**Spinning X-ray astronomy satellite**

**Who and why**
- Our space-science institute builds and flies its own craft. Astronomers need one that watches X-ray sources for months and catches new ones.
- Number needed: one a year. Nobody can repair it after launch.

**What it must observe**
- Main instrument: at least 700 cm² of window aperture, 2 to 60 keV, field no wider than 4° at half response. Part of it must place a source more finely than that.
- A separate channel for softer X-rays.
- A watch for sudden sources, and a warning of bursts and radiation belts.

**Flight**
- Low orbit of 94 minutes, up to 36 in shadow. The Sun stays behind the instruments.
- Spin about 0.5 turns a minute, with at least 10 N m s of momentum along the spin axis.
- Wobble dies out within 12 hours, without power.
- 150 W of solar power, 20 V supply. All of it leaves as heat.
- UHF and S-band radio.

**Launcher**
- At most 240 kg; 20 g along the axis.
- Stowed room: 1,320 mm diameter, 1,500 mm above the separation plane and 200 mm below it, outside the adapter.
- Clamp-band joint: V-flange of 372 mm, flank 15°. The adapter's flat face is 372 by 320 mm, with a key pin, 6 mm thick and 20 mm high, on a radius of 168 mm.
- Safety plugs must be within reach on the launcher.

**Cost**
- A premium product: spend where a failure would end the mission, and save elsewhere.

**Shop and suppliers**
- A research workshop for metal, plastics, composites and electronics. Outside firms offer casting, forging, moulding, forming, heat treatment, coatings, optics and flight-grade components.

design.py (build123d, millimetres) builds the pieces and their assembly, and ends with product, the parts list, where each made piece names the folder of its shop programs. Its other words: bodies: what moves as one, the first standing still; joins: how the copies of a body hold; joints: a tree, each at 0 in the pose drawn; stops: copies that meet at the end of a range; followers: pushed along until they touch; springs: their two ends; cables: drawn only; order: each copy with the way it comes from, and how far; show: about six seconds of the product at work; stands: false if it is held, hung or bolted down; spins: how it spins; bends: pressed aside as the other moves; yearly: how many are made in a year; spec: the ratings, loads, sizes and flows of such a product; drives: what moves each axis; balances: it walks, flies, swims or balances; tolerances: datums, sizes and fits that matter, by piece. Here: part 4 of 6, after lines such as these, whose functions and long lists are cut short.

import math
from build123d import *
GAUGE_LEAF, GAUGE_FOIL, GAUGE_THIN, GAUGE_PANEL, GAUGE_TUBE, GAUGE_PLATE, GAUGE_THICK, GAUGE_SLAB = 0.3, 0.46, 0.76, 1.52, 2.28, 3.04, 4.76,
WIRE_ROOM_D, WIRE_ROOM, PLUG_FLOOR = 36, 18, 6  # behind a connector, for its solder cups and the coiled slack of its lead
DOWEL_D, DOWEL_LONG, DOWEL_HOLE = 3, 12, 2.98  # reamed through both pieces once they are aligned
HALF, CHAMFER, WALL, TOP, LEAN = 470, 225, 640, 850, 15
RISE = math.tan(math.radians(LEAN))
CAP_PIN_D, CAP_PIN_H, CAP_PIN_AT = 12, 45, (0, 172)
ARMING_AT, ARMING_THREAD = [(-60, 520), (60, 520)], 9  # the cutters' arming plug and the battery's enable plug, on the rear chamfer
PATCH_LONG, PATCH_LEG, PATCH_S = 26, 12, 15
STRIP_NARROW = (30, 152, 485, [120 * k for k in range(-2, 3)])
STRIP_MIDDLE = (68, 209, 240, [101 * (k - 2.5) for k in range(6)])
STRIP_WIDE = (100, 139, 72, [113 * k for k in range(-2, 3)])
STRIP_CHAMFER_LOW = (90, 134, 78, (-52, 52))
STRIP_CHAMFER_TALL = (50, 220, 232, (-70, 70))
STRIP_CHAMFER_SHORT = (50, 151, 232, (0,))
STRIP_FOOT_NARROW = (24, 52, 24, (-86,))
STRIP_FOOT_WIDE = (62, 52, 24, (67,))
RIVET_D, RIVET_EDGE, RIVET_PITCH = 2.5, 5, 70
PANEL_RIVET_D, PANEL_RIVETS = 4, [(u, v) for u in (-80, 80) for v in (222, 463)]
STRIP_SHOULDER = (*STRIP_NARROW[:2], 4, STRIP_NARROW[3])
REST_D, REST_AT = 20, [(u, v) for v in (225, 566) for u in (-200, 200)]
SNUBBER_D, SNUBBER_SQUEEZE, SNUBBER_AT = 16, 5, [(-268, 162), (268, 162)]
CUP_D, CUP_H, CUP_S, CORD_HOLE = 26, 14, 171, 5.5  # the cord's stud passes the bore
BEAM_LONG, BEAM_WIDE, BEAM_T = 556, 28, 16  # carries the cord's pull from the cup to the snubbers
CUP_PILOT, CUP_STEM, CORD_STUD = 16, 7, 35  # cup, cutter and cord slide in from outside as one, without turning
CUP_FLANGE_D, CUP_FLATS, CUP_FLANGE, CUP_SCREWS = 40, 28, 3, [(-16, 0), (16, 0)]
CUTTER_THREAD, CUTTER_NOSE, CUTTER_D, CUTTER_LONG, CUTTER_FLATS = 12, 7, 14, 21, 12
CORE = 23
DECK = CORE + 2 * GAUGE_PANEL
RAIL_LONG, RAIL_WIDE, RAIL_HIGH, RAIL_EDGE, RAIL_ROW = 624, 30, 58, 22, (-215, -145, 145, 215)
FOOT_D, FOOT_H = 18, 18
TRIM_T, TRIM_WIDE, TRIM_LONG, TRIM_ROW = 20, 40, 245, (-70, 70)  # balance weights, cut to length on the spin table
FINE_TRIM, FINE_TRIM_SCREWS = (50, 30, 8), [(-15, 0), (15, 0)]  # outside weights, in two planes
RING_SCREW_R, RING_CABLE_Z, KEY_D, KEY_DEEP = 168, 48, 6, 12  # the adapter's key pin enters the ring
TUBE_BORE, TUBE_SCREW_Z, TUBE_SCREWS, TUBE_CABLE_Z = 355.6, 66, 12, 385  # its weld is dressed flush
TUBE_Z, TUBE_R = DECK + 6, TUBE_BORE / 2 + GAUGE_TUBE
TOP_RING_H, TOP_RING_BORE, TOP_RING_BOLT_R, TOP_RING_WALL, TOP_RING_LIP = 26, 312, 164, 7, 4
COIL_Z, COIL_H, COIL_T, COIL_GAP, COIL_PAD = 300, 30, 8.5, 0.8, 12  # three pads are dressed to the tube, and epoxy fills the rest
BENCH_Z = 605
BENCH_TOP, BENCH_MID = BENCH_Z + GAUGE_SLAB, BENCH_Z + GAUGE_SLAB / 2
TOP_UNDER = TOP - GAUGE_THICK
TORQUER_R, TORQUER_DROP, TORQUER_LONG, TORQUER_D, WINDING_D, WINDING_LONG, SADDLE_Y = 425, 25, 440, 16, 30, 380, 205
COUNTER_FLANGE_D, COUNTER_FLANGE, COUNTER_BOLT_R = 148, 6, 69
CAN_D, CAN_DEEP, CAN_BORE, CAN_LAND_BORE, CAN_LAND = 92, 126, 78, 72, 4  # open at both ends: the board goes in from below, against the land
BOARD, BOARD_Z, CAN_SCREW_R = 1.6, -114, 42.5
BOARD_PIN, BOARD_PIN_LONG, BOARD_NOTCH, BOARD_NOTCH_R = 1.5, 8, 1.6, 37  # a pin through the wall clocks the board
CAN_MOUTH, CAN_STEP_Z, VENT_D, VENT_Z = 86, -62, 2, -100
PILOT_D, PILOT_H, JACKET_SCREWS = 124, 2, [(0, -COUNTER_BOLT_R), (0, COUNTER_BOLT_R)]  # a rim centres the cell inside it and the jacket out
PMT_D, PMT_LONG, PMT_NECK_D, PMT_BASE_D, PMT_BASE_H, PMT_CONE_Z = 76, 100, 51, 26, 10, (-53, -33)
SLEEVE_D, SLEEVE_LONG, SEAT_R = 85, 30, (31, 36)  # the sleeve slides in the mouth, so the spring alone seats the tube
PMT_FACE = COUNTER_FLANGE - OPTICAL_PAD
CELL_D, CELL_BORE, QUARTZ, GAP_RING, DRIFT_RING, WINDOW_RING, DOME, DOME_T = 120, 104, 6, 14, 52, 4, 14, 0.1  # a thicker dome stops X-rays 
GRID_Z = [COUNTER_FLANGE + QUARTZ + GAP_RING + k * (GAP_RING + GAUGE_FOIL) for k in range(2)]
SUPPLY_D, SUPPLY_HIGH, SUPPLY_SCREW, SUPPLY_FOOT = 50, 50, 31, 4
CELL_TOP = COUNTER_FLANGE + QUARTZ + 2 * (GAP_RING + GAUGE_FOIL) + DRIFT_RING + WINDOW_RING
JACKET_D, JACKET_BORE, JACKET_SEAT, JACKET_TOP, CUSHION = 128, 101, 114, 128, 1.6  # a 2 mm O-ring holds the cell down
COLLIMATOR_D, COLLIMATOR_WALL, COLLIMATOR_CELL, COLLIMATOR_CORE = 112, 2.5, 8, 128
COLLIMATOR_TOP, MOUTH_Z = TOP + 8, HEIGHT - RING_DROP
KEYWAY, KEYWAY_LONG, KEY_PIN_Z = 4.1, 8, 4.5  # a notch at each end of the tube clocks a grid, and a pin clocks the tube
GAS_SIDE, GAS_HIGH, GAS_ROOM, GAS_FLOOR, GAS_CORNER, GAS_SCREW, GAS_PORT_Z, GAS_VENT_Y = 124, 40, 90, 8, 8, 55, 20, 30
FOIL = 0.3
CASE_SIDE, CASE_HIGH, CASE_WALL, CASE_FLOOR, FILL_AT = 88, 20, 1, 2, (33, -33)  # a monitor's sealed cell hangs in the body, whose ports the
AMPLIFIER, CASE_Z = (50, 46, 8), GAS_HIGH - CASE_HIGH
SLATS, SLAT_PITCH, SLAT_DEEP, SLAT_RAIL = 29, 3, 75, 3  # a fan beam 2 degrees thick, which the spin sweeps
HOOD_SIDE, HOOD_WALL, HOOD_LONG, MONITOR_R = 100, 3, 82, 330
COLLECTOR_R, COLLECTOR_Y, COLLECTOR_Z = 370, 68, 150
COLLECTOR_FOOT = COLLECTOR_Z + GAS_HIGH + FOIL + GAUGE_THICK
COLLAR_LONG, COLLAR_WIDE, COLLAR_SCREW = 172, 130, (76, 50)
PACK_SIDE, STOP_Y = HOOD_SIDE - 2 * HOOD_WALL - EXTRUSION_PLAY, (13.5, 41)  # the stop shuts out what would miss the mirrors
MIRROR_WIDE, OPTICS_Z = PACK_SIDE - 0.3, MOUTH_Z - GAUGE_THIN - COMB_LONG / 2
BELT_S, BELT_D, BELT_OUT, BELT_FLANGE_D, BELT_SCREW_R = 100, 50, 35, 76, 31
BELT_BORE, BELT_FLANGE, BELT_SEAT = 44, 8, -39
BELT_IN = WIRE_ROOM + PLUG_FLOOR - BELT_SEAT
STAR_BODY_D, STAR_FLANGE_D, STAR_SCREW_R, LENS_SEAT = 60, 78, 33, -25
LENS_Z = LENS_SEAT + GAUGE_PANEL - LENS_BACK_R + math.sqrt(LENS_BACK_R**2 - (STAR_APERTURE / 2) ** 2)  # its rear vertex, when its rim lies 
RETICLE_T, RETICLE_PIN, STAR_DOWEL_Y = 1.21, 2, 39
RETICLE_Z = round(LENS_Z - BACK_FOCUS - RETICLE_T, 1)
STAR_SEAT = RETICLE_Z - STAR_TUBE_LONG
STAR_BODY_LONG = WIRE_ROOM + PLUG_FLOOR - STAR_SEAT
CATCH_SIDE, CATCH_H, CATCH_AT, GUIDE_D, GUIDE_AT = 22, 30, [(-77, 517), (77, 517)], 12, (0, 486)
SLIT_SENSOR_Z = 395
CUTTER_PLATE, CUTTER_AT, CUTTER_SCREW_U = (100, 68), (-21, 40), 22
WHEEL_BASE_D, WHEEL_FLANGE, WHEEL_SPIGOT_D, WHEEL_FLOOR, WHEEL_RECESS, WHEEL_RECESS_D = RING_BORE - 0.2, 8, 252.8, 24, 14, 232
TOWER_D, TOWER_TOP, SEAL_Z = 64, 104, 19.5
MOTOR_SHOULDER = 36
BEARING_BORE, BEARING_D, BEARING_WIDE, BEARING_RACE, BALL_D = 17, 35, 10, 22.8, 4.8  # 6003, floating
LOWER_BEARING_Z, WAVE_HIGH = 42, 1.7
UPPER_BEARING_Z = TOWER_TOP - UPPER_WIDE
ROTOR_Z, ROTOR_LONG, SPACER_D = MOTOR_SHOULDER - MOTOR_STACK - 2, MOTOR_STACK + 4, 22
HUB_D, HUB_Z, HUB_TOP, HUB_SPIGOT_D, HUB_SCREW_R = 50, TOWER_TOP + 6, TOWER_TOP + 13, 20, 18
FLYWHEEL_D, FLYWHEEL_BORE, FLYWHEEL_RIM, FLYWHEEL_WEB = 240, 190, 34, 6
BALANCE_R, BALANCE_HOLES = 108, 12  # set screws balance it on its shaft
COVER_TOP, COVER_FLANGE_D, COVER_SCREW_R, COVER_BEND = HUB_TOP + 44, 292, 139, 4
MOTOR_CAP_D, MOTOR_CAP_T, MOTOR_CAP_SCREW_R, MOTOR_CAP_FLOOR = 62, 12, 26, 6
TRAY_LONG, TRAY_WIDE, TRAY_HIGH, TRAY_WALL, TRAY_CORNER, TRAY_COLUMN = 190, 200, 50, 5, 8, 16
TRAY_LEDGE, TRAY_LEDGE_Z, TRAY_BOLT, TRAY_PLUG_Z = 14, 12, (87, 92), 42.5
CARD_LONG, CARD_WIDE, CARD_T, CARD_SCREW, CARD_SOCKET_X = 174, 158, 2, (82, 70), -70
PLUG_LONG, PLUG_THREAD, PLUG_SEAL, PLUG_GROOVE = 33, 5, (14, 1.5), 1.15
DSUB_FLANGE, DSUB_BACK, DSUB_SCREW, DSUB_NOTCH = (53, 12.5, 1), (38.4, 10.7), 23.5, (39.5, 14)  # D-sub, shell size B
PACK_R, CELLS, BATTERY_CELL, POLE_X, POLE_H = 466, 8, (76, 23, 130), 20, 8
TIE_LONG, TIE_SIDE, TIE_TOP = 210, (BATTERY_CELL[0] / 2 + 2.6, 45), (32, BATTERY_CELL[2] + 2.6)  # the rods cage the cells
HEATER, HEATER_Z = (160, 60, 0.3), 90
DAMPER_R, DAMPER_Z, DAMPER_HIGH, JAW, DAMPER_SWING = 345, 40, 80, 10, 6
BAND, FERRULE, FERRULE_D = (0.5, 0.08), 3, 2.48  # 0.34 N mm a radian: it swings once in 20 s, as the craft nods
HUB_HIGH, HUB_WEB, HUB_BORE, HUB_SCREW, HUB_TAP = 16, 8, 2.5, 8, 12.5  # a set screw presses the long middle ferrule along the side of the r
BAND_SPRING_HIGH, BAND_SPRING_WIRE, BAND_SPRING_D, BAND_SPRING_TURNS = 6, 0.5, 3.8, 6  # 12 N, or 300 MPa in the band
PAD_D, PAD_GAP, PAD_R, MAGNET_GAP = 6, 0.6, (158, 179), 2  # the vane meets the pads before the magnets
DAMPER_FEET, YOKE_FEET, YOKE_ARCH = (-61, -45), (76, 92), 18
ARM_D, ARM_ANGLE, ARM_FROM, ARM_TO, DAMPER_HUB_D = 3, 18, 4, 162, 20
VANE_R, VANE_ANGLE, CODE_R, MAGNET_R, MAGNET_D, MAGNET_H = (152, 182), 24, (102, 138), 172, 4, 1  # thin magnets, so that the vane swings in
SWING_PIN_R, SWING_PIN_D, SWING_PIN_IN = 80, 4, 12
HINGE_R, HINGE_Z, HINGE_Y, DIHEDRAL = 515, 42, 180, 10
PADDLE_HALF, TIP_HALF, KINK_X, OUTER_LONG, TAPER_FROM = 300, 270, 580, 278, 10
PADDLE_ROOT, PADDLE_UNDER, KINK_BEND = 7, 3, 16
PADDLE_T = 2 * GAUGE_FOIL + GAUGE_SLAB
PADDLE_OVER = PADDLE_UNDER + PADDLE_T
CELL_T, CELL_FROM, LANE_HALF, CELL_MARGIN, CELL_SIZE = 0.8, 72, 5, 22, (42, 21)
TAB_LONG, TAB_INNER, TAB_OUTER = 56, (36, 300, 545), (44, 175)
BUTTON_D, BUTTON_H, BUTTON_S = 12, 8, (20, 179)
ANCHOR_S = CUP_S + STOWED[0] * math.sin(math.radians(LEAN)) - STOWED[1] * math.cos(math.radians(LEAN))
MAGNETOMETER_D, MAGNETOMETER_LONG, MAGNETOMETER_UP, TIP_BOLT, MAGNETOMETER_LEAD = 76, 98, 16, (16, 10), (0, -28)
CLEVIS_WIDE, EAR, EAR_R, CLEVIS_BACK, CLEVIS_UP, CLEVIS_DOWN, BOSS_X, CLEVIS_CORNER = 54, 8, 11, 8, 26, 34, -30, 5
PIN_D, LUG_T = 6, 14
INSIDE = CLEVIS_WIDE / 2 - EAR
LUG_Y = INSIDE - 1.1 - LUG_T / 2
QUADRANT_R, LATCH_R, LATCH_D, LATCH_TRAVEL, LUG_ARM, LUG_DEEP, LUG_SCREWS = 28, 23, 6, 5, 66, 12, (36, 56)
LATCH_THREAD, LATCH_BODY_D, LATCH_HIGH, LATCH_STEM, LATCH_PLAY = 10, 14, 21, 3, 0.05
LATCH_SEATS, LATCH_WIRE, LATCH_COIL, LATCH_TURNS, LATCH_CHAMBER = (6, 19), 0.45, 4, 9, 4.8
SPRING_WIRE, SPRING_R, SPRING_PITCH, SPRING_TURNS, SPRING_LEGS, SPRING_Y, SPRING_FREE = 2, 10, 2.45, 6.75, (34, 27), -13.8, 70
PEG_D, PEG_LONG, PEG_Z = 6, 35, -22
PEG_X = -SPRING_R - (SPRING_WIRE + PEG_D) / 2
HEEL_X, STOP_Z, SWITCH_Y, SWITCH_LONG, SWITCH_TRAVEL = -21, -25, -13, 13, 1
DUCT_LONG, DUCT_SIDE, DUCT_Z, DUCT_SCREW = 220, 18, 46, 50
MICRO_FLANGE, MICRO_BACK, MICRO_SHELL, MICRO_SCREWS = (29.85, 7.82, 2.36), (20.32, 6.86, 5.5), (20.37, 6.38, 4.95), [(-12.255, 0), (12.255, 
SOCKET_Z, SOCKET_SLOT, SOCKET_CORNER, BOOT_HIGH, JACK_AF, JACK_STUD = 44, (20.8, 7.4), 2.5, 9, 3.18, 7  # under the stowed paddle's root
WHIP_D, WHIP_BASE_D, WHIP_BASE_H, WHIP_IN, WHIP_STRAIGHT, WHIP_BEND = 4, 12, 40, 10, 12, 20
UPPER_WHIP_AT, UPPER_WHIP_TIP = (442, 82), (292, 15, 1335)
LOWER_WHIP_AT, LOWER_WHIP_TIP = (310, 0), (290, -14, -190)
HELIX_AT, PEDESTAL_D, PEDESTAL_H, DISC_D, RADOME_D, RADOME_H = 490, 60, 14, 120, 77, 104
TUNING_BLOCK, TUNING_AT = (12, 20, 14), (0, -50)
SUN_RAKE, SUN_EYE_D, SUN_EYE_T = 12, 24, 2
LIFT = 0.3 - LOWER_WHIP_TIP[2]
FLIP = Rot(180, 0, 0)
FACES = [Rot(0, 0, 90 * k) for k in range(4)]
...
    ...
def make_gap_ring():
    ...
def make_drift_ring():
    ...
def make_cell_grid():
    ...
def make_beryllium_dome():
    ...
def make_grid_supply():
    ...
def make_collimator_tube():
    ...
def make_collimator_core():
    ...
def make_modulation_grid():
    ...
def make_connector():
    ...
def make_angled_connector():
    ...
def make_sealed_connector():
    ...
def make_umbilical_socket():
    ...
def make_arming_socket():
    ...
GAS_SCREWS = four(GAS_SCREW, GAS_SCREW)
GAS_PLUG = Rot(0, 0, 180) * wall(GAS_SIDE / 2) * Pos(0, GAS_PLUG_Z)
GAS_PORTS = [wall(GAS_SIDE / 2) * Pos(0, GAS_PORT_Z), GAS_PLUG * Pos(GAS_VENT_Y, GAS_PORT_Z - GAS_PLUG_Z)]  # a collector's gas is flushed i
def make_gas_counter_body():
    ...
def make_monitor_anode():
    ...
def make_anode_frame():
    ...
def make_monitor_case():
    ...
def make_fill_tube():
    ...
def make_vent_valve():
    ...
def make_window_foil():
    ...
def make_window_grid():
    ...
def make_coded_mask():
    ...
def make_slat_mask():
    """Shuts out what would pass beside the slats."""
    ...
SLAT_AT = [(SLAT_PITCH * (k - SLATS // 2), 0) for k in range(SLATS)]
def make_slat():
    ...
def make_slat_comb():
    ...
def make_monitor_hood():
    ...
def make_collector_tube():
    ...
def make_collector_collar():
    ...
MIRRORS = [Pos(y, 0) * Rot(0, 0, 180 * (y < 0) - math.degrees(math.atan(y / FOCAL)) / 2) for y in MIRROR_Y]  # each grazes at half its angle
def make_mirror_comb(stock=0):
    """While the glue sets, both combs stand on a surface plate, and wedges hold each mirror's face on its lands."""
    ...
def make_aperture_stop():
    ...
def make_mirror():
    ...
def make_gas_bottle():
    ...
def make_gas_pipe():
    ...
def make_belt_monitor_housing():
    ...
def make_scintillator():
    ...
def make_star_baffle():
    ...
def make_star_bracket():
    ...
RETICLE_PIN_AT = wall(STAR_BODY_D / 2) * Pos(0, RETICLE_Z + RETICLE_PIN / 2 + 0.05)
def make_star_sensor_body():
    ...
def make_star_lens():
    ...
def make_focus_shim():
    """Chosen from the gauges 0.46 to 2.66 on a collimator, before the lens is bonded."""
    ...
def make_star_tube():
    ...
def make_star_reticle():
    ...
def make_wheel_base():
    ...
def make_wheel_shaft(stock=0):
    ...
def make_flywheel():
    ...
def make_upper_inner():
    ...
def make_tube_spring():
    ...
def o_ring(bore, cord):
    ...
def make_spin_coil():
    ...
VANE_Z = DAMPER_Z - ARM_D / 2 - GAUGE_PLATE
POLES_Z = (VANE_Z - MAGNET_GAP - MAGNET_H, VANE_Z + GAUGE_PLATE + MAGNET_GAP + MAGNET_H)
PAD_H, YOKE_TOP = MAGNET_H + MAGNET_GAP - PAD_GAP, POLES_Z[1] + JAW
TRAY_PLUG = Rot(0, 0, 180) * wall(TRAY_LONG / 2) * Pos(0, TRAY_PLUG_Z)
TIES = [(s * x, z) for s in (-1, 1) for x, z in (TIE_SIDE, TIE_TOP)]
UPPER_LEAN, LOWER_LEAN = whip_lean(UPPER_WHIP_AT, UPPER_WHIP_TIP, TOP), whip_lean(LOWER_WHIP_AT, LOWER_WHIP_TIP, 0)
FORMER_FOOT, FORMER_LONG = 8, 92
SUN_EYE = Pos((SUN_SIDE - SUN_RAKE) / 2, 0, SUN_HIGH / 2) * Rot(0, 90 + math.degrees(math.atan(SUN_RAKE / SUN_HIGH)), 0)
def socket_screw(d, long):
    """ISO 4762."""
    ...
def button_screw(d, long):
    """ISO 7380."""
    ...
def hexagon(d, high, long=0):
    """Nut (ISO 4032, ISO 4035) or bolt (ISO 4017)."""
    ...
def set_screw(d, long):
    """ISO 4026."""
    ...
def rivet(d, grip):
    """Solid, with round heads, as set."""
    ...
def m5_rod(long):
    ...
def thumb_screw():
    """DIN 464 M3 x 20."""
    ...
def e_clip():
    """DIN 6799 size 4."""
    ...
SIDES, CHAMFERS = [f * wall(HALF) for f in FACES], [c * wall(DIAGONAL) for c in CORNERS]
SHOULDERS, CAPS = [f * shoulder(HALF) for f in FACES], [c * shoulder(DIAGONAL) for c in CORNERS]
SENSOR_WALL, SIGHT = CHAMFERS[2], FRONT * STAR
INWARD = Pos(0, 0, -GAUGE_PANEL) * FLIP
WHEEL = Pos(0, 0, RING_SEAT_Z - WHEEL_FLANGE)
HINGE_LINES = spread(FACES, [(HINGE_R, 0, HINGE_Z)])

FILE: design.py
HINGES = spread(HINGE_LINES, [(0, -HINGE_Y), (0, HINGE_Y)])
PADDLES = [line * OPEN for line in HINGE_LINES]
OUTERS = [paddle * OUTER for paddle in PADDLES]
TIPS = [outer * TIP_FACE for outer in OUTERS[1::2]]
TRAYS = spread(STACKS, [(0, 0, 0), (0, 0, TRAY_HIGH)])
CARDS = spread(TRAYS, [(0, 0, TRAY_LEDGE_Z)])
SLOTS = {"Pulse board": (0, 1, 3, 7, 8, 9, 11, 15), "Data board": (2, 10), "Radio unit": (4, 12), "Drive board": (5, 13), "Power board": (6, 14)}
MONITOR_FOOT = TOP_UNDER - HOOD_LONG - GAUGE_THICK - FOIL - GAS_HIGH
GAS_COUNTERS = spread(COLLECTORS, [(0, 0, COLLECTOR_Z)]) + spread(MONITORS, [(0, 0, MONITOR_FOOT)])
OPTICS = [c * Pos(0, 0, OPTICS_Z) * UPRIGHT for c in COLLECTORS]
SEALED_CELLS = raised(GAS_COUNTERS[2:], CASE_Z)
SLAT_PACKS = on(raised(MONITORS[1::2], TOP_UNDER - HOOD_LONG + SLAT_RAIL + SLAT_DEEP / 2), UPRIGHT)
BELTS = spread([CAPS[1], CAPS[3]], [(0, BELT_S)])
SOCKETS = spread(SIDES, [(0, SOCKET_Z, DUCT_SIDE)])
PADDLE_PLUGS = raised(SOCKETS, MICRO_FLANGE[2] + MICRO_SHELL[2])
CUTTER = SENSOR_WALL * Pos(*CUTTER_AT)
WHIP_BASES = spread(CORNERS, [(*UPPER_WHIP_AT, TOP)]) + [place * FLIP for place in spread(FACES, [LOWER_WHIP_AT])]
STAR_BODY = SIGHT * Pos(0, 0, -GAUGE_THICK)
CELL_Y = [BATTERY_CELL[1] * (k - (CELLS - 1) / 2) for k in range(CELLS)]
LINKS = [(POLE_X * (-1) ** k, y + BATTERY_CELL[1] / 2, BATTERY_CELL[2] + POLE_H) for k, y in enumerate(CELL_Y[:-1])]
FUSED = CELLS // 2 - 1  # this link is a fuse
TRIMS = [post * TRIM_SEAT for post in (POSTS[4], POSTS[7])]
FINE_TRIMS = [BASE_TRIMS[3], TOP_TRIMS[2]]
SEALED_PLUGS = on(GAS_COUNTERS[:2], GAS_PLUG) + [WHEEL * Pos(0, 0, WHEEL_RECESS - MOTOR_CAP_T) * FLIP]
CAGE = DAMPER * Pos(PAD_R[0], 0, YOKE_TOP)
BEHIND_BEAM = Pos(0, 0, -BEAM_T) * INWARD
LATCHES = [hinge * Pos(-LATCH_R, CLEVIS_WIDE / 2) * ALONG_Y for hinge in HINGES]
TAPER = math.degrees(math.atan((PADDLE_HALF - TIP_HALF) / (OUTER_LONG - TAPER_FROM)))
EDGE_TABS = [turn * Pos(x, s * PADDLE_HALF, z + PADDLE_T / 2) * Rot(0, 0, -s * lean) * Pos(along, 0) * Rot(-90 * s, 0, 0) for s in (-1, 1)
             for turn, x, z, lean, places in ((Pos(), 0, PADDLE_UNDER, 0, TAB_INNER), (OUTER, TAPER_FROM, 0, TAPER, TAB_OUTER)) for along in places]


def strips(frames, sizes):
    return spread(frames, [(u, sizes[2] + sizes[1] / 2) for u in sizes[3]])


def seam_patch(s):
    """Astride the leaning seam on one side of a shoulder panel."""
    along = Vector(-RISE, -s * RISE * math.tan(math.pi / 8), 1).normalized()
    outward = Vector(*polar(math.cos(math.radians(LEAN)) * math.cos(math.pi / 8), s * 22.5), math.sin(math.radians(LEAN)))
    return Plane(Vector(POST_CORNER[0], s * POST_CORNER[1], WALL) + along * PATCH_S, along, outward).location


AT = {
    "Base skin": [Pos()],
    "Deck core": [Pos(0, 0, GAUGE_PANEL)],
    "Deck skin": [Pos(0, 0, GAUGE_PANEL + CORE)],
    "Launcher ring": [Pos()],
    "Clamp ring": [Pos(0, 0, DECK)],
    "Ring bolt": spread([Pos()], at_height(RING_BOLTS, DECK + GAUGE_PLATE)),
    "Closure disc": [Pos()],
    "Closure screw": [Pos(*point, -GAUGE_PLATE) * FLIP for point in RING_SCREWS],
    "Separation switch": [Pos(*point, -GAUGE_PLATE) * FLIP for point in SEPARATION_AT],
    "Umbilical socket": [Pos(*point, -GAUGE_PLATE) * FLIP for point in UMBILICAL_AT],
    "Thrust tube": [Pos()],
    "Top ring": [Pos(0, 0, BENCH_Z)],
    "Tube screw": radial(TUBE_R, TUBE_SCREW_Z, TUBE_SCREWS, 15) + radial(TUBE_R, BENCH_Z - TOP_RING_H + 8, TUBE_SCREWS, 15),
    "Spin coil": [Pos(0, 0, COIL_Z)],
    "Root rail": spread(FACES, [(RAIL_X, 0, DECK)]),
    "Rail bolt": spread([Pos()], at_height(RAIL_BOLTS, DECK + RAIL_HIGH)),
    "Post": POSTS,
    "Tongue screw": on(spread([face * wall(RAIL_X - RAIL_WIDE / 2) for face in FACES], TONGUE_SCREWS), FLIP),
    "Balance weight": TRIMS,
    "Weight bolt": spread(TRIMS, [(0, y, TRIM_T) for y in TRIM_ROW]),
    "Trim weight": FINE_TRIMS,
    "Trim screw": spread(FINE_TRIMS, at_height(FINE_TRIM_SCREWS, FINE_TRIM[2])),
    "Corner foot": [Pos(*point) * FLIP for point in FEET],
    "Foot bolt": [Pos(*point, 7 - FOOT_H) * FLIP for point in FEET],
    "Rear bolt": [Pos(*point) * FLIP for point in REAR_BOLTS],
    "Instrument deck": [Pos(0, 0, BENCH_Z)],
    "Post bolt": spread([Pos()], at_height(POST_BOLTS, BENCH_TOP)),
    "Deck bolt": spread([Pos()], at_height(TOP_RING_BOLTS, BENCH_TOP)),
    "Strut": spread([Pos()], at_height(STRUTS, BENCH_TOP)),
    "Strut bolt": [Pos(*point, BENCH_Z) * FLIP for point in STRUTS],
    "Top deck": [Pos()],
    "Top screw": spread([Pos()], at_height(STRUTS, TOP)),
    "Top blanket": [Pos()],
    # Shell
    "Side panel": SIDES,
    "Sill": SIDES,
    "Chamfer panel": CHAMFERS[1::2],
    "Service panel": CHAMFERS[:1],
    "Arming socket": spread(CHAMFERS[:1], ARMING_AT),
    "Arming nut": on(spread(CHAMFERS[:1], ARMING_AT), INWARD),
    "Sensor panel": [SENSOR_WALL],
    "Shoulder panel": raised(SIDES, -GAUGE_PANEL),
    "Corner cap": raised(CHAMFERS[:1], -GAUGE_PANEL),
    "Monitor cap": raised(CHAMFERS[1::2], -GAUGE_PANEL),
    "Sensor cap": [CAPS[2]],
    "Corner patch": on(FACES, seam_patch(-1), seam_patch(1)),
    "Cap pin": spread(CAPS, [CAP_PIN_AT]),
    "Cap pin screw": on(spread(CAPS, [CAP_PIN_AT]), INWARD),
    "Side screw": spread(SIDES, SIDE_SCREWS + SILL_SCREWS),
    "Chamfer screw": spread(CHAMFERS, CHAMFER_SCREWS),
    "Row screw": BENCH_EDGE_SCREWS,
    "Shoulder screw": TOP_SCREWS,
    "Narrow strip": strips(SIDES, STRIP_NARROW),
    "Middle strip": strips(SIDES, STRIP_MIDDLE),
    "Wide strip": strips(SIDES, STRIP_WIDE),
    "Shoulder strip": strips(SHOULDERS, STRIP_SHOULDER),
    "Low chamfer strip": strips(CHAMFERS, STRIP_CHAMFER_LOW),
    "Tall chamfer strip": strips(CHAMFERS, STRIP_CHAMFER_TALL),
    "Short chamfer strip": strips(CHAMFERS, STRIP_CHAMFER_SHORT),
    "Narrow foot strip": strips([SENSOR_WALL], STRIP_FOOT_NARROW),
    "Wide foot strip": strips([SENSOR_WALL], STRIP_FOOT_WIDE),
    "Strip rivet": spread(CHAMFERS, at_height(CHAMFER_RIVETS, GAUGE_FOIL)),
    "Foot strip rivet": spread([SENSOR_WALL], at_height(FOOT_RIVETS, GAUGE_FOIL)),
    "Shoulder rivet": spread(SHOULDERS, at_height(SHOULDER_RIVETS, GAUGE_FOIL)),
    "Panel rivet": spread([SENSOR_WALL], PANEL_RIVETS),
    "Paddle rest": spread(SIDES, REST_AT),
    "Rest screw": on(spread(SIDES, REST_AT), INWARD),
    "Snubber": spread(SHOULDERS, SNUBBER_AT),
    "Snubber screw": on(spread(SHOULDERS, SNUBBER_AT), BEHIND_BEAM),
    "Hold down beam": spread(SHOULDERS, [(0, CUP_S, -GAUGE_PANEL)]),
    "Hold down cup": spread(SHOULDERS, [(0, CUP_S)]),
    "Cord cutter": on(spread(SHOULDERS, [(0, CUP_S, -CUP_STEM)]), FLIP),
    "Cutter plug": on(spread(SHOULDERS, [(0, CUP_S, -CUP_STEM - CUTTER_LONG)]), FLIP),
    "Cup screw": spread(SHOULDERS, [(u, CUP_S, CUP_FLANGE) for u, _ in CUP_SCREWS]),
    "Hood catch": on(spread([SENSOR_WALL], CATCH_AT), Rot(0, 0, 45)),
    "Wire guide": spread([SENSOR_WALL], [GUIDE_AT]),
    "Catch screw": on(spread([SENSOR_WALL], CATCH_AT + [GUIDE_AT]), INWARD),
    "Slit sun sensor": spread([SENSOR_WALL], [(0, SLIT_SENSOR_Z)]),
    "Cutter plate": [CUTTER],
    "Belt cutter": raised([CUTTER], GAUGE_PANEL),
    "Cutter screw": on(spread([CUTTER], CUTTER_SCREWS), INWARD),
    "Harness block": spread(SIDES, [(0, DUCT_Z)]),
    "Block screw": spread(SIDES, at_height(DUCT_SCREWS, DUCT_SIDE)),
    "Paddle socket": SOCKETS,
    "Paddle socket screw": spread(SOCKETS, at_height(MICRO_SCREWS, MICRO_FLANGE[2])),
    "Paddle plug": PADDLE_PLUGS,
    "Jack screw": spread(PADDLE_PLUGS, at_height(MICRO_SCREWS, MICRO_FLANGE[2])),
    "Wall bush": on(spread(SIDES, [(0, SOCKET_Z, -RAIL_WIDE)]), INWARD),
    "Deck bush": [Pos(*point) * FLIP for point in DECK_CABLE_HOLES[:2]] + [Pos(*DECK_CABLE_HOLES[2], DECK)],
    "Tube bush": radial(TUBE_R, RING_CABLE_Z, 4)[1:],
    "Lead bush": [*(Pos(*point, DECK) for point in INSERTS_BELOW[8]), *(Pos(*point, -GAUGE_PLATE) * FLIP for point in SEPARATION_LEADS),
                  *spread([SENSOR_WALL], [CUTTER_AT, (0, SLIT_SENSOR_Z)]), TIPS[1] * Pos(*MAGNETOMETER_LEAD, 8)],
    # Paddles and hinges
    "Paddle frame": PADDLES,
    "Paddle core": PADDLES,
    "Cell skin": PADDLES,
    "Back skin": PADDLES,
    "Inner cells": spread(PADDLES, [(0, s * (LANE_HALF + INNER_CELLS_HALF), PADDLE_UNDER) for s in (-1, 1)]),
    "Outer cells": OUTERS,
    "Edge tab": on(PADDLES, *EDGE_TABS),
    "Edge button": on(spread(OUTERS, [(x, s * (PADDLE_HALF - (x - TAPER_FROM) * math.tan(math.radians(TAPER)) - BUTTON_D / 2 - 1)) for s in (-1, 1) for x in BUTTON_S]), FLIP),
    "Paddle rib": raised(OUTERS, PADDLE_T),
    "Cord anchor": spread(OUTERS, [(ANCHOR_S, 0, ANCHOR_Z)]),
    "Cord stud": spread(OUTERS, [(ANCHOR_S, 0, ANCHOR_Z + ANCHOR_H)]),
    "Cord nut": on(OUTERS, Pos(ANCHOR_S, 0) * FLIP),
    "Tip plate": OUTERS[::2],
    "Tip bracket": OUTERS[1::2],
    "Tip screw": on(spread(OUTERS, at_height(TIP_SCREWS, -GAUGE_PLATE)), FLIP),
    "Tip weight": TIPS[:1],
    "Magnetometer can": TIPS[1:],
    "Fluxgate": raised(TIPS[1:], 8),
    "Magnetometer lid": raised(TIPS[1:], MAGNETOMETER_LONG),
    "Tip bolt": on(spread(TIPS, at_height(TIP_BOLTS, -GAUGE_PLATE)), FLIP),
    "Clevis": HINGES,
    "Clevis screw": spread(SIDES, at_height(HINGE_SCREWS, CLEVIS_BACK)),
    "Lug": spread(HINGES, [(0, LUG_Y)]),
    "Lug screw": spread(PADDLES, at_height(PADDLE_SCREWS, PADDLE_OVER)),
    "Hinge bush": on(HINGES, Pos(0, LUG_Y) * ALONG_Y),
    "Peg": on(HINGES, Pos(PEG_X, LUG_Y + LUG_T / 2, PEG_Z) * Rot(90, 0, 0)),
    "Hinge pin": on(HINGES, Rot(90, 0, 0)),
    "Pin clip": on(HINGES, *[Pos(0, s * (CLEVIS_WIDE / 2 + 0.12)) * Rot(-90 * s, 0, 0) * Rot(0, 0, -90 * s) for s in (-1, 1)]),
    "Spring arbor": on(HINGES, Pos(0, 0.1 - INSIDE) * ALONG_Y),
    "Hinge spring": on(HINGES, Plane((0, SPRING_Y, 0), (0, 0, -1), (0, 1, 0)).location),
    "Stop screw": on(HINGES, wall(HEEL_X - 3.5) * Pos(LUG_Y, STOP_Z)),
    "Stop nut": on(HINGES, wall(BOSS_X) * Pos(LUG_Y, STOP_Z)),
    "Paddle switch": on(HINGES[::2], wall(BOSS_X) * Pos(SWITCH_Y, PEG_Z)),
    "Switch plunger": on(HINGES[::2], wall(BOSS_X) * Pos(SWITCH_Y, PEG_Z)),
    "Latch body": LATCHES,
    "Latch pin": LATCHES,

    "Latch spring": raised(LATCHES, LATCH_SEATS[0] + LATCH_WIRE / 2),
    "Latch knob": raised(LATCHES, LATCH_HIGH),
    # Main counters
    "Counter housing": COUNTERS,
    "Counter cap": raised(COUNTERS, -CAN_DEEP),
    "Counter cap screw": on(spread(COUNTERS, at_height(CAN_SCREWS, -CAN_DEEP - PLUG_FLOOR)), FLIP),
    "Counter connector": on(COUNTERS, Pos(0, 0, -CAN_DEEP - PLUG_FLOOR) * FLIP),
    "Divider board": raised(COUNTERS, BOARD_Z),
    "Board pin": on(COUNTERS, BOARD_PIN_AT * Pos(0, 0, BOARD_NOTCH_R - CAN_D / 2)),
    "Photomultiplier": COUNTERS,
    "Tube spring": raised(COUNTERS, CAN_STEP_Z),
    "Tube seat": COUNTERS,
    "Tube sleeve": raised(COUNTERS, PMT_FACE - SLEEVE_LONG - 2),
    "Optical pad": raised(COUNTERS, PMT_FACE),
    "Quartz window": raised(COUNTERS, COUNTER_FLANGE),
    "Gap ring": raised(COUNTERS, *[z - GAP_RING for z in GRID_Z]),
    "Cell grid": raised(COUNTERS, *GRID_Z),
    "Drift ring": raised(COUNTERS, GRID_Z[1] + GAUGE_FOIL),
    "Beryllium dome": raised(COUNTERS, CELL_TOP - WINDOW_RING),
    "Cell cushion": raised(COUNTERS, CELL_TOP + CUSHION / 2),
    "Counter jacket": COUNTERS,
    "Jacket screw": spread(COUNTERS, at_height(JACKET_SCREWS, 2 * COUNTER_FLANGE)),
    "Counter screw": spread(COUNTERS, at_height(COUNTER_BOLTS, 2 * COUNTER_FLANGE)),
    "Collimator tube": raised(COUNTERS, JACKET_SEAT),
    "Collimator core": raised(COUNTERS[:8], JACKET_SEAT) + raised(COUNTERS[8:], JACKET_SEAT + GAUGE_FOIL),
    "Modulation grid": raised(COUNTERS[8:], JACKET_SEAT, JACKET_SEAT + GAUGE_FOIL + COLLIMATOR_CORE),
    "Collimator pin": on(COUNTERS[8:], wall(COLLIMATOR_D / 2 - COLLIMATOR_WALL + 0.1) * Pos(0, JACKET_SEAT + KEY_PIN_Z)),
    "Grid supply": SUPPLIES,
    "Supply screw": spread(SUPPLIES, at_height(SUPPLY_SCREWS, SUPPLY_FOOT)),
    # Soft collectors and monitors
    "Gas counter body": GAS_COUNTERS,
    "Anode frame": raised(GAS_COUNTERS[:2], GAS_FLOOR),
    "Monitor case": SEALED_CELLS,
    "Monitor anode": raised(SEALED_CELLS, CASE_FLOOR),
    "Monitor amplifier": raised(SEALED_CELLS, -AMPLIFIER[2]),
    "Monitor connector": on(GAS_COUNTERS[2:], GAS_PLUG),
    "Window film": raised(GAS_COUNTERS[:2], GAS_HIGH),
    "Window foil": raised(GAS_COUNTERS[2:], GAS_HIGH),
    "Window grid": raised(GAS_COUNTERS, GAS_HIGH + FOIL),
    "Gas counter connector": SEALED_PLUGS[:-1],
    "Connector seal": raised(SEALED_PLUGS, PLUG_GROOVE / 2),
    "Fill tube": on(SEALED_CELLS, Pos(*FILL_AT) * FLIP),
    "Vent valve": on(GAS_COUNTERS[:2], GAS_PORTS[1]),
    "Collector tube": raised(COLLECTORS, COLLECTOR_FOOT),
    "Collector collar": raised(COLLECTORS, BENCH_TOP),
    "Collar screw": spread(COLLECTORS, at_height(four(*COLLAR_SCREW), BENCH_TOP + GAUGE_THICK)),
    "Collector screw": spread(COLLECTORS, at_height(GAS_SCREWS, COLLECTOR_FOOT)),
    "Mirror comb": raised(OPTICS, -PACK_SIDE / 2, PACK_SIDE / 2 - GAUGE_PANEL),
    "Aperture stop": raised(COLLECTORS, MOUTH_Z - GAUGE_THIN),
    "Mirror": on(OPTICS, *[place * Rot(0, 90, 0) for place in MIRRORS]),
    "Gas bottle": [BOTTLE],
    "Bottle bolt": spread([BOTTLE], at_height(BOTTLE_SCREWS, 6)),
    "Gas pipe": on([BACK * Pos(0, 0, COLLECTOR_Z + GAS_PORT_Z)], FLIP, Pos()),
    "Monitor hood": raised(MONITORS, TOP_UNDER - HOOD_LONG),
    "Coded mask": raised(MONITORS[::2], TOP),
    "Slat mask": raised(MONITORS[1::2], TOP),
    "Slat comb": raised(SLAT_PACKS, -PACK_SIDE / 2, PACK_SIDE / 2 - GAUGE_FOIL),
    "Slat": on(spread(SLAT_PACKS, SLAT_AT), Rot(0, 90, 0) * Pos(0, 0, -GAUGE_LEAF / 2)),
    "Monitor screw": spread(MONITORS, at_height(GAS_SCREWS, TOP + GAUGE_THIN)),
    "Belt monitor housing": BELTS,
    "Scintillator": raised(BELTS, BELT_SEAT),
    "Belt monitor connector": on(BELTS, Pos(0, 0, -BELT_IN) * FLIP),
    "Belt monitor screw": spread(BELTS, BELT_SCREWS),
    # Attitude control
    "Star baffle": [SIGHT],
    "Star bracket": [FRONT],
    "Star sensor body": [STAR_BODY],
    "Star lens": raised([STAR_BODY], LENS_Z),
    "Focus shim": raised([STAR_BODY], LENS_SEAT),
    "Star tube": raised([STAR_BODY], STAR_SEAT),
    "Star reticle": raised([STAR_BODY], RETICLE_Z),
    "Reticle pin": on([STAR_BODY], RETICLE_PIN_AT * Pos(0, 0, -10)),
    "Star dowel": spread([SIGHT], at_height(BODY_DOWELS, -DOWEL_LONG)) + spread([FRONT], at_height(STAR_DOWELS, BENCH_Z - GAUGE_THICK)),
    "Star connector": on([STAR_BODY], Pos(0, 0, -STAR_BODY_LONG) * FLIP),
    "Star screw": spread([SIGHT], at_height(STAR_SCREWS, GAUGE_PANEL)),
    "Bracket bolt": spread([FRONT], at_height(STAR_BOLTS, BENCH_TOP)),
    "Wheel base": [WHEEL],
    "Wheel shaft": [WHEEL],
    "Flywheel": raised([WHEEL], HUB_TOP),
    "Flywheel screw": spread([WHEEL], at_height(circle_of(HUB_SCREW_R, 4), HUB_TOP + FLYWHEEL_WEB)),
    "Balance screw": spread([WHEEL], at_height(circle_of(BALANCE_R, BALANCE_HOLES)[:2], HUB_TOP + FLYWHEEL_WEB)),
    "Upper bearing inner ring": raised([WHEEL], UPPER_BEARING_Z),
    "Upper bearing outer ring": raised([WHEEL], UPPER_BEARING_Z),
    "Bearing inner ring": raised([WHEEL], LOWER_BEARING_Z),
    "Bearing outer ring": raised([WHEEL], LOWER_BEARING_Z),
    "Bearing retainer": raised([WHEEL], TOWER_TOP),
    "Retainer screw": spread([WHEEL], at_height(RETAINER_SCREWS, TOWER_TOP + GAUGE_PLATE)),
    "Wave washer": raised([WHEEL], LOWER_BEARING_Z + BEARING_WIDE),
    "Bearing spacer": raised([WHEEL], LOWER_BEARING_Z + BEARING_WIDE),
    "Rotor spacer": raised([WHEEL], ROTOR_Z + ROTOR_LONG),
    **dict.fromkeys(("Motor stack", "Motor windings", "Motor leads", "Motor rotor"), on([WHEEL], Pos(0, 0, MOTOR_SHOULDER) * FLIP)),
    "Rotor washer": raised([WHEEL], ROTOR_Z - GAUGE_PLATE),
    "Rotor screw": on([WHEEL], Pos(0, 0, ROTOR_Z - GAUGE_PLATE) * FLIP),
    "Motor cap": raised([WHEEL], WHEEL_RECESS),
    "Cap seal": raised([WHEEL], WHEEL_RECESS + 3.05),
    "Cap screw": on(spread([WHEEL], at_height(CAP_SCREWS, WHEEL_RECESS - MOTOR_CAP_T)), FLIP),
    "Wheel connector": SEALED_PLUGS[-1:],
    "Cover seal": raised([WHEEL], SEAL_Z),
    "Wheel cover": on([WHEEL], Pos(0, 0, COVER_TOP) * FLIP),
    "Cover screw": spread([WHEEL], at_height(COVER_SCREWS, WHEEL_FLANGE + GAUGE_PLATE)),
    "Wheel bolt": on(spread([WHEEL], WHEEL_BOLTS), FLIP),
    "Torquer core": on(TORQUERS, Pos(0, -TORQUER_LONG / 2) * ALONG_Y),
    "Torquer winding": on(TORQUERS, Pos(0, -WINDING_LONG / 2) * ALONG_Y),
    "Torquer saddle": SADDLES,
    "Saddle screw": raised(SADDLES, TORQUER_DROP + GAUGE_SLAB),
    "Damper frame": [DAMPER],
    "Band guide": on([DAMPER], Pos(), Pos(0, 0, DAMPER_HIGH) * FLIP),
    "Torsion band": raised([DAMPER], DAMPER_Z),
    "Band spring": raised([DAMPER], DAMPER_HIGH + BAND_SPRING_WIRE / 2),
    "Damper hub": raised([DAMPER], DAMPER_Z),
    "Hub screw": on([DAMPER], Rot(0, 0, 90) * wall(FERRULE_D / 2 + HUB_SCREW) * Pos(0, DAMPER_Z)),
    "Damper arm": on([DAMPER], *[Rot(0, 0, s * ARM_ANGLE) * wall(ARM_FROM + 1.5) * Pos(0, DAMPER_Z) for s in (-1, 1)]),
    "Damper vane": raised([DAMPER], VANE_Z),
    "Damper mask": raised([DAMPER], DAMPER_Z + ARM_D / 2),
    "Magnet yoke": [DAMPER],
    "Angle detector": [DAMPER],
    "Magnet": spread([DAMPER], [(MAGNET_R, 0, POLES_Z[0]), (MAGNET_R, 0, POLES_Z[1] - MAGNET_H)]),
    "Vane pad": spread([DAMPER], [(PAD_R[0], 0, POLES_Z[0]), (PAD_R[1], 0, POLES_Z[1] - PAD_H)]),
    "Cage actuator": [CAGE],
    "Cage pin": [CAGE],
    "Damper screw": spread([DAMPER], [(x, 0, JAW) for x in DAMPER_FEET + YOKE_FEET]),
    "Swing pin": raised(SWING_PINS, -SWING_PIN_IN),
    "Sun sensor": SUN_SENSORS,
    "Sun sensor glass": on(SUN_SENSORS, SUN_EYE * Pos(0, 0, -SUN_EYE_T - 1)),
    "Sun sensor screw": spread(SUN_SENSORS, at_height(SUN_SCREWS, 4)),
    # Electronics, battery and antennas
    "Tray": TRAYS,
    "Tray socket": on(TRAYS, TRAY_PLUG),
    "Socket screw": spread(on(TRAYS, TRAY_PLUG), at_height(DSUB_SCREWS, DSUB_FLANGE[2])),
    **{name: [CARDS[n] for n in slots] for name, slots in SLOTS.items()},
    "Board screw": spread(CARDS, at_height(four(*CARD_SCREW), CARD_T)),
    "Tray lid": raised(STACKS, 2 * TRAY_HIGH),
    "Stack bolt": spread(STACKS, at_height(four(*TRAY_BOLT), 2 * TRAY_HIGH + GAUGE_PLATE)),
    "Battery cell": [pack * Pos(0, y) * Rot(0, 0, 180 * k) for pack in PACKS for k, y in enumerate(CELL_Y)],
    "Cell link": spread(PACKS, LINKS[:FUSED] + LINKS[FUSED + 1:]),
    "Pack fuse": spread(PACKS, [LINKS[FUSED]]),
    "Thermistor": spread(PACKS, [(0, y, BATTERY_CELL[2]) for y in CELL_Y[FUSED:FUSED + 2]]),
    "Pack heater": on(PACKS, Rot(0, 0, 180) * wall(BATTERY_CELL[0] / 2) * Pos(0, HEATER_Z)),
    "End plate": END_PLATES,
    "Tie rod": on(PACKS, *[Pos(x, TIE_LONG / 2, z) * ALONG_Y for x, z in TIES]),
    "Tie nut": on(END_PLATES, *[Pos(x, GAUGE_THICK, z) * ALONG_Y for x, z in TIES]),
    "Pack bolt": spread(END_PLATES, at_height(END_SCREWS, GAUGE_THICK)),
    "Whip base": WHIP_BASES[:-1],
    "White whip base": WHIP_BASES[-1:],
    "Whip contact": raised(WHIP_BASES, -9),
    "Whip nut": on(WHIP_BASES[:4], Pos(0, 0, -GAUGE_THICK) * FLIP),
    "Upper whip": on(WHIP_BASES[:4], Pos(0, 0, WHIP_BASE_H) * Rot(0, 0, UPPER_LEAN[2])),
    "Lower whip": on(WHIP_BASES[4:], Pos(0, 0, WHIP_BASE_H) * Rot(0, 0, -LOWER_LEAN[2])),
    "Antenna pedestal": [PEDESTAL],
    "Ground disc": raised([PEDESTAL], PEDESTAL_H),
    "Tuning block": spread([PEDESTAL], [(*TUNING_AT, PEDESTAL_H + GAUGE_PLATE)]),
    "Tuning screw": on(spread([PEDESTAL], [(*TUNING_AT, PEDESTAL_H)]), FLIP),
    "Pedestal screw": spread([PEDESTAL], at_height(PEDESTAL_SCREWS, PEDESTAL_H + GAUGE_PLATE)),
    "Helix former": raised([PEDESTAL], PEDESTAL_H + GAUGE_PLATE),
    "Helix": raised([PEDESTAL], PEDESTAL_H + GAUGE_PLATE + FORMER_FOOT + 2),
    "Radome": raised([PEDESTAL], PEDESTAL_H + GAUGE_PLATE),
}
ALOFT = Pos(0, 0, LIFT)

# Screws: standard, thread, length. All are stainless, and are set with threadlocker.
SCREWS = {
    **dict.fromkeys(("Wheel bolt", "Clevis screw", "Bottle bolt", "Pack bolt"), ("ISO4762", 5, 20)),
    **dict.fromkeys(("Post bolt", "Strut bolt"), ("ISO4762", 6, 20)),
    **dict.fromkeys(("Lug screw", "Tongue screw"), ("ISO7380", 5, 20)),
    **dict.fromkeys(("Counter screw", "Damper screw"), ("ISO4762", 4, 20)),
    **dict.fromkeys(("Collar screw", "Collector screw", "Flywheel screw", "Sun sensor screw", "Supply screw"), ("ISO4762", 4, 12)),
    **dict.fromkeys(("Side screw", "Belt monitor screw"), ("ISO7380", 4, 8)),
    **dict.fromkeys(("Closure screw", "Row screw", "Cutter screw", "Tip bolt", "Cover screw"), ("ISO7380", 4, 10)),
    **dict.fromkeys(("Star screw", "Tip screw"), ("ISO7380", 4, 12)),
    **dict.fromkeys(("Rest screw", "Catch screw", "Cap pin screw", "Tube screw"), ("ISO7380", 5, 10)),
    **dict.fromkeys(("Chamfer screw", "Retainer screw"), ("ISO7380", 3, 8)),
    "Rail bolt": ("ISO4762", 5, 70), "Stack bolt": ("ISO4762", 5, 120), "Rear bolt": ("ISO4762", 6, 40), "Foot bolt": ("ISO4762", 6, 50),
    "Deck bolt": ("ISO4762", 5, 16), "Rotor screw": ("ISO4762", 6, 12), "Saddle screw": ("ISO4762", 4, 16), "Monitor screw": ("ISO4762", 4, 100),
    "Block screw": ("ISO4762", 4, 30), "Pedestal screw": ("ISO4762", 4, 25), "Board screw": ("ISO4762", 3, 8), "Cap screw": ("ISO4762", 3, 20),
    "Weight bolt": ("ISO4762", 5, 30), "Bracket bolt": ("ISO4762", 4, 14), "Socket screw": ("ISO4762", 3, 6), "Ring bolt": ("ISO4762", 5, 25),
    "Top screw": ("ISO7380", 6, 16), "Shoulder screw": ("ISO7380", 4, 6), "Snubber screw": ("ISO7380", 5, 25), "Trim screw": ("ISO7380", 4, 16),
    "Jacket screw": ("ISO4762", 3, 10), "Cup screw": ("ISO4762", 3, 12), "Counter cap screw": ("ISO4762", 3, 12), "Tuning screw": ("ISO7380", 3, 10),
}


def copies(name, piece):
    return [piece.moved(ALOFT * place) for place in AT[name]]


def screws(name):
    standard, d, long = SCREWS[name]
    return copies(name, {"ISO4762": socket_screw, "ISO7380": button_screw}[standard](d, long))


if __name__ == "__main__":
    assembly = Compound(children=[
        *copies("Base skin", make_base_skin()),  # Base skin
        *copies("Deck core", make_deck_core()),  # Deck core
        *copies("Deck skin", make_deck_skin()),  # Deck skin
        *copies("Launcher ring", make_launcher_ring()),  # Launcher ring
        *copies("Clamp ring", make_clamp_ring()),  # Clamp ring
        *screws("Ring bolt"),  # Ring bolt
        *copies("Closure disc", make_closure_disc()),  # Closure disc
        *screws("Closure screw"),  # Closure screw
        *copies("Separation switch", make_separation_switch()),  # Separation switch
        *copies("Umbilical socket", make_umbilical_socket()),  # Umbilical socket
        *copies("Thrust tube", make_thrust_tube()),  # Thrust tube
        *copies("Top ring", make_top_ring()),  # Top ring
        *screws("Tube screw"),  # Tube screw
        *copies("Spin coil", make_spin_coil()),  # Spin coil
        *copies("Root rail", make_root_rail()),  # Root rail
        *screws("Rail bolt"),  # Rail bolt
        *copies("Post", make_post()),  # Post
        *screws("Tongue screw"),  # Tongue screw
        *copies("Balance weight", make_balance_weight()),  # Balance weight
        *screws("Weight bolt"),  # Weight bolt
        *copies("Trim weight", make_trim_weight()),  # Trim weight
        *screws("Trim screw"),  # Trim screw
        *copies("Corner foot", make_corner_foot()),  # Corner foot
        *screws("Foot bolt"),  # Foot bolt
        *screws("Rear bolt"),  # Rear bolt
        *copies("Instrument deck", make_instrument_deck()),  # Instrument deck
        *screws("Post bolt"),  # Post bolt
        *screws("Deck bolt"),  # Deck bolt
        *copies("Strut", make_strut()),  # Strut
        *screws("Strut bolt"),  # Strut bolt
        *copies("Top deck", make_top_deck()),  # Top deck
        *screws("Top screw"),  # Top screw
        *copies("Top blanket", make_top_blanket()),  # Top blanket
        *copies("Side panel", make_side_panel()),  # Side panel
        *copies("Sill", make_sill()),  # Sill
        *copies("Chamfer panel", make_chamfer_panel()),  # Chamfer panel
        *copies("Service panel", make_service_panel()),  # Service panel
        *copies("Arming socket", make_arming_socket()),  # Arming socket
        *copies("Arming nut", hexagon(12, 6)),  # Arming nut
        *copies("Sensor panel", make_sensor_panel()),  # Sensor panel
        *copies("Shoulder panel", make_shoulder_panel()),  # Shoulder panel
        *copies("Corner cap", make_corner_cap()),  # Corner cap
        *copies("Monitor cap", make_monitor_cap()),  # Monitor cap
        *copies("Sensor cap", make_sensor_cap()),  # Sensor cap
        *copies("Corner patch", make_corner_patch()),  # Corner patch
        *copies("Cap pin", make_cap_pin()),  # Cap pin
        *screws("Cap pin screw"),  # Cap pin screw
        *screws("Side screw"),  # Side screw
        *screws("Chamfer screw"),  # Chamfer screw
        *screws("Row screw"),  # Row screw
        *screws("Shoulder screw"),  # Shoulder screw
        *copies("Narrow strip", make_narrow_strip()),  # Narrow strip
        *copies("Middle strip", make_middle_strip()),  # Middle strip
        *copies("Wide strip", make_wide_strip()),  # Wide strip
        *copies("Shoulder strip", make_shoulder_strip()),  # Shoulder strip
        *copies("Low chamfer strip", make_low_chamfer_strip()),  # Low chamfer strip
        *copies("Tall chamfer strip", make_tall_chamfer_strip()),  # Tall chamfer strip
        *copies("Short chamfer strip", make_short_chamfer_strip()),  # Short chamfer strip
        *copies("Narrow foot strip", make_narrow_foot_strip()),  # Narrow foot strip
        *copies("Wide foot strip", make_wide_foot_strip()),  # Wide foot strip
        *copies("Strip rivet", rivet(RIVET_D, GAUGE_FOIL + GAUGE_PANEL)),  # Strip rivet
        *copies("Foot strip rivet", rivet(RIVET_D, GAUGE_FOIL + GAUGE_PANEL)),  # Foot strip rivet
        *copies("Shoulder rivet", rivet(RIVET_D, GAUGE_FOIL + GAUGE_PANEL)),  # Shoulder rivet
        *copies("Panel rivet", rivet(PANEL_RIVET_D, GAUGE_PANEL)),  # Panel rivet
        *copies("Paddle rest", make_paddle_rest()),  # Paddle rest
        *screws("Rest screw"),  # Rest screw
        *copies("Snubber", make_snubber()),  # Snubber
        *screws("Snubber screw"),  # Snubber screw
        *copies("Hold down beam", make_hold_down_beam()),  # Hold down beam
        *copies("Hold down cup", make_hold_down_cup()),  # Hold down cup
        *copies("Cord cutter", make_cord_cutter()),  # Cord cutter
        *copies("Cutter plug", make_cutter_plug()),  # Cutter plug
        *screws("Cup screw"),  # Cup screw
        *copies("Hood catch", make_hood_catch()),  # Hood catch
        *copies("Wire guide", make_wire_guide()),  # Wire guide
        *screws("Catch screw"),  # Catch screw
        *copies("Slit sun sensor", make_slit_sun_sensor()),  # Slit sun sensor
        *copies("Cutter plate", make_cutter_plate()),  # Cutter plate
        *copies("Belt cutter", make_belt_cutter()),  # Belt cutter
        *screws("Cutter screw"),  # Cutter screw
        *copies("Harness block", make_harness_block()),  # Harness block
        *screws("Block screw"),  # Block screw
        *copies("Paddle socket", make_paddle_socket()),  # Paddle socket
        *copies("Paddle socket screw", make_jack_post()),  # Paddle socket screw
        *copies("Paddle plug", make_paddle_plug()),  # Paddle plug
        *copies("Jack screw", make_jack_screw()),  # Jack screw
        *copies("Wall bush", make_wall_bush()),  # Wall bush
        *copies("Deck bush", make_deck_bush()),  # Deck bush
        *copies("Tube bush", make_tube_bush()),  # Tube bush
        *copies("Lead bush", make_lead_bush()),  # Lead bush
        *copies("Paddle frame", make_paddle_frame()),  # Paddle frame
        *copies("Paddle core", make_paddle_core()),  # Paddle core
        *copies("Cell skin", make_cell_skin()),  # Cell skin
        *copies("Back skin", make_back_skin()),  # Back skin
        *copies("Inner cells", make_inner_cells()),  # Inner cells
        *copies("Outer cells", make_outer_cells()),  # Outer cells
        *copies("Edge tab", make_edge_tab()),  # Edge tab
        *copies("Edge button", make_edge_button()),  # Edge button
        *copies("Paddle rib", make_paddle_rib()),  # Paddle rib
        *copies("Cord anchor", make_cord_anchor()),  # Cord anchor
        *copies("Cord stud", m5_rod(CORD_STUD)),  # Cord stud
        *copies("Cord nut", hexagon(5, 4.7)),  # Cord nut
        *copies("Tip plate", make_tip_plate()),  # Tip plate
        *copies("Tip bracket", make_tip_bracket()),  # Tip bracket
        *screws("Tip screw"),  # Tip screw
        *copies("Tip weight", make_tip_weight()),  # Tip weight
        *copies("Magnetometer can", make_magnetometer_can()),  # Magnetometer can
        *copies("Fluxgate", make_fluxgate()),  # Fluxgate
        *copies("Magnetometer lid", make_magnetometer_lid()),  # Magnetometer lid
        *screws("Tip bolt"),  # Tip bolt
        *copies("Clevis", make_clevis()),  # Clevis
        *screws("Clevis screw"),  # Clevis screw
        *copies("Lug", make_lug()),  # Lug
        *screws("Lug screw"),  # Lug screw
        *copies("Hinge bush", make_hinge_bush()),  # Hinge bush
        *copies("Peg", tube_of(PEG_D, 0, PEG_LONG)),  # Peg
        *copies("Hinge pin", make_hinge_pin()),  # Hinge pin
        *copies("Pin clip", e_clip()),  # Pin clip
        *copies("Spring arbor", make_spring_arbor()),  # Spring arbor
        *copies("Hinge spring", make_hinge_spring()),  # Hinge spring
        *copies("Stop screw", hexagon(5, 3.5, 16)),  # Stop screw
        *copies("Stop nut", hexagon(5, 2.5)),  # Stop nut

        *copies("Paddle switch", make_switch_body()),  # Paddle switch
        *copies("Switch plunger", make_switch_plunger()),  # Switch plunger
        *copies("Latch body", make_latch_body()),  # Latch body
        *copies("Latch pin", make_latch_pin()),  # Latch pin
        *copies("Latch spring", make_latch_spring()),  # Latch spring
        *copies("Latch knob", thumb_screw()),  # Latch knob
        *copies("Counter housing", make_counter_housing()),  # Counter housing
        *copies("Counter cap", make_counter_cap()),  # Counter cap
        *screws("Counter cap screw"),  # Counter cap screw
        *copies("Counter connector", make_connector()),  # Counter connector
        *copies("Divider board", make_divider_board()),  # Divider board
        *copies("Board pin", tube_of(BOARD_PIN, 0, BOARD_PIN_LONG)),  # Board pin
        *copies("Photomultiplier", make_photomultiplier()),  # Photomultiplier
        *copies("Tube spring", make_tube_spring()),  # Tube spring
        *copies("Tube seat", make_tube_seat()),  # Tube seat
        *copies("Tube sleeve", tube_of(SLEEVE_D, PMT_D + 0.1, SLEEVE_LONG)),  # Tube sleeve
        *copies("Optical pad", make_optical_pad()),  # Optical pad
        *copies("Quartz window", make_quartz_window()),  # Quartz window
        *copies("Gap ring", make_gap_ring()),  # Gap ring
        *copies("Cell grid", make_cell_grid()),  # Cell grid
        *copies("Drift ring", make_drift_ring()),  # Drift ring
        *copies("Beryllium dome", make_beryllium_dome()),  # Beryllium dome
        *copies("Cell cushion", o_ring(116, 2)),  # Cell cushion
        *copies("Counter jacket", make_counter_jacket()),  # Counter jacket
        *screws("Jacket screw"),  # Jacket screw
        *screws("Counter screw"),  # Counter screw
        *copies("Collimator tube", make_collimator_tube()),  # Collimator tube
        *copies("Collimator core", make_collimator_core()),  # Collimator core
        *copies("Modulation grid", make_modulation_grid()),  # Modulation grid
        *copies("Collimator pin", tube_of(4, 0, 8)),  # Collimator pin
        *copies("Grid supply", make_grid_supply()),  # Grid supply
        *screws("Supply screw"),  # Supply screw
        *copies("Gas counter body", make_gas_counter_body()),  # Gas counter body
        *copies("Anode frame", make_anode_frame()),  # Anode frame
        *copies("Monitor case", make_monitor_case()),  # Monitor case
        *copies("Monitor anode", make_monitor_anode()),  # Monitor anode
        *copies("Monitor amplifier", plate(*AMPLIFIER)),  # Monitor amplifier
        *copies("Monitor connector", make_connector()),  # Monitor connector
        *copies("Window film", make_window_foil()),  # Window film
        *copies("Window foil", make_window_foil()),  # Window foil
        *copies("Window grid", make_window_grid()),  # Window grid
        *copies("Gas counter connector", make_sealed_connector()),  # Gas counter connector
        *copies("Connector seal", o_ring(*PLUG_SEAL)),  # Connector seal
        *copies("Fill tube", make_fill_tube()),  # Fill tube
        *copies("Vent valve", make_vent_valve()),  # Vent valve
        *copies("Collector tube", make_collector_tube()),  # Collector tube
        *copies("Collector collar", make_collector_collar()),  # Collector collar
        *screws("Collar screw"),  # Collar screw
        *screws("Collector screw"),  # Collector screw
        *copies("Mirror comb", make_mirror_comb()),  # Mirror comb
        *copies("Mirror", make_mirror()),  # Mirror
        *copies("Aperture stop", make_aperture_stop()),  # Aperture stop
        *copies("Gas bottle", make_gas_bottle()),  # Gas bottle
        *screws("Bottle bolt"),  # Bottle bolt
        *copies("Gas pipe", make_gas_pipe()),  # Gas pipe
        *copies("Monitor hood", make_monitor_hood()),  # Monitor hood
        *copies("Coded mask", make_coded_mask()),  # Coded mask
        *copies("Slat mask", make_slat_mask()),  # Slat mask
        *copies("Slat comb", make_slat_comb()),  # Slat comb
        *copies("Slat", make_slat()),  # Slat
        *screws("Monitor screw"),  # Monitor screw
        *copies("Belt monitor housing", make_belt_monitor_housing()),  # Belt monitor housing
        *copies("Scintillator", make_scintillator()),  # Scintillator
        *copies("Belt monitor connector", make_connector()),  # Belt monitor connector
        *screws("Belt monitor screw"),  # Belt monitor screw
        *copies("Star baffle", make_star_baffle()),  # Star baffle
        *copies("Star bracket", make_star_bracket()),  # Star bracket
        *copies("Star sensor body", make_star_sensor_body()),  # Star sensor body
        *copies("Star lens", make_star_lens()),  # Star lens
        *copies("Focus shim", make_focus_shim()),  # Focus shim
        *copies("Star tube", make_star_tube()),  # Star tube
        *copies("Star reticle", make_star_reticle()),  # Star reticle
        *copies("Reticle pin", tube_of(RETICLE_PIN, 0, 10)),  # Reticle pin
        *copies("Star dowel", tube_of(DOWEL_D, 0, DOWEL_LONG)),  # Star dowel
        *copies("Star connector", make_angled_connector()),  # Star connector
        *screws("Star screw"),  # Star screw
        *screws("Bracket bolt"),  # Bracket bolt
        *copies("Wheel base", make_wheel_base()),  # Wheel base
        *copies("Wheel shaft", make_wheel_shaft()),  # Wheel shaft
        *copies("Flywheel", make_flywheel()),  # Flywheel
        *screws("Flywheel screw"),  # Flywheel screw
        *copies("Balance screw", set_screw(4, 8)),  # Balance screw
        *copies("Upper bearing inner ring", make_upper_inner()),  # Upper bearing inner ring
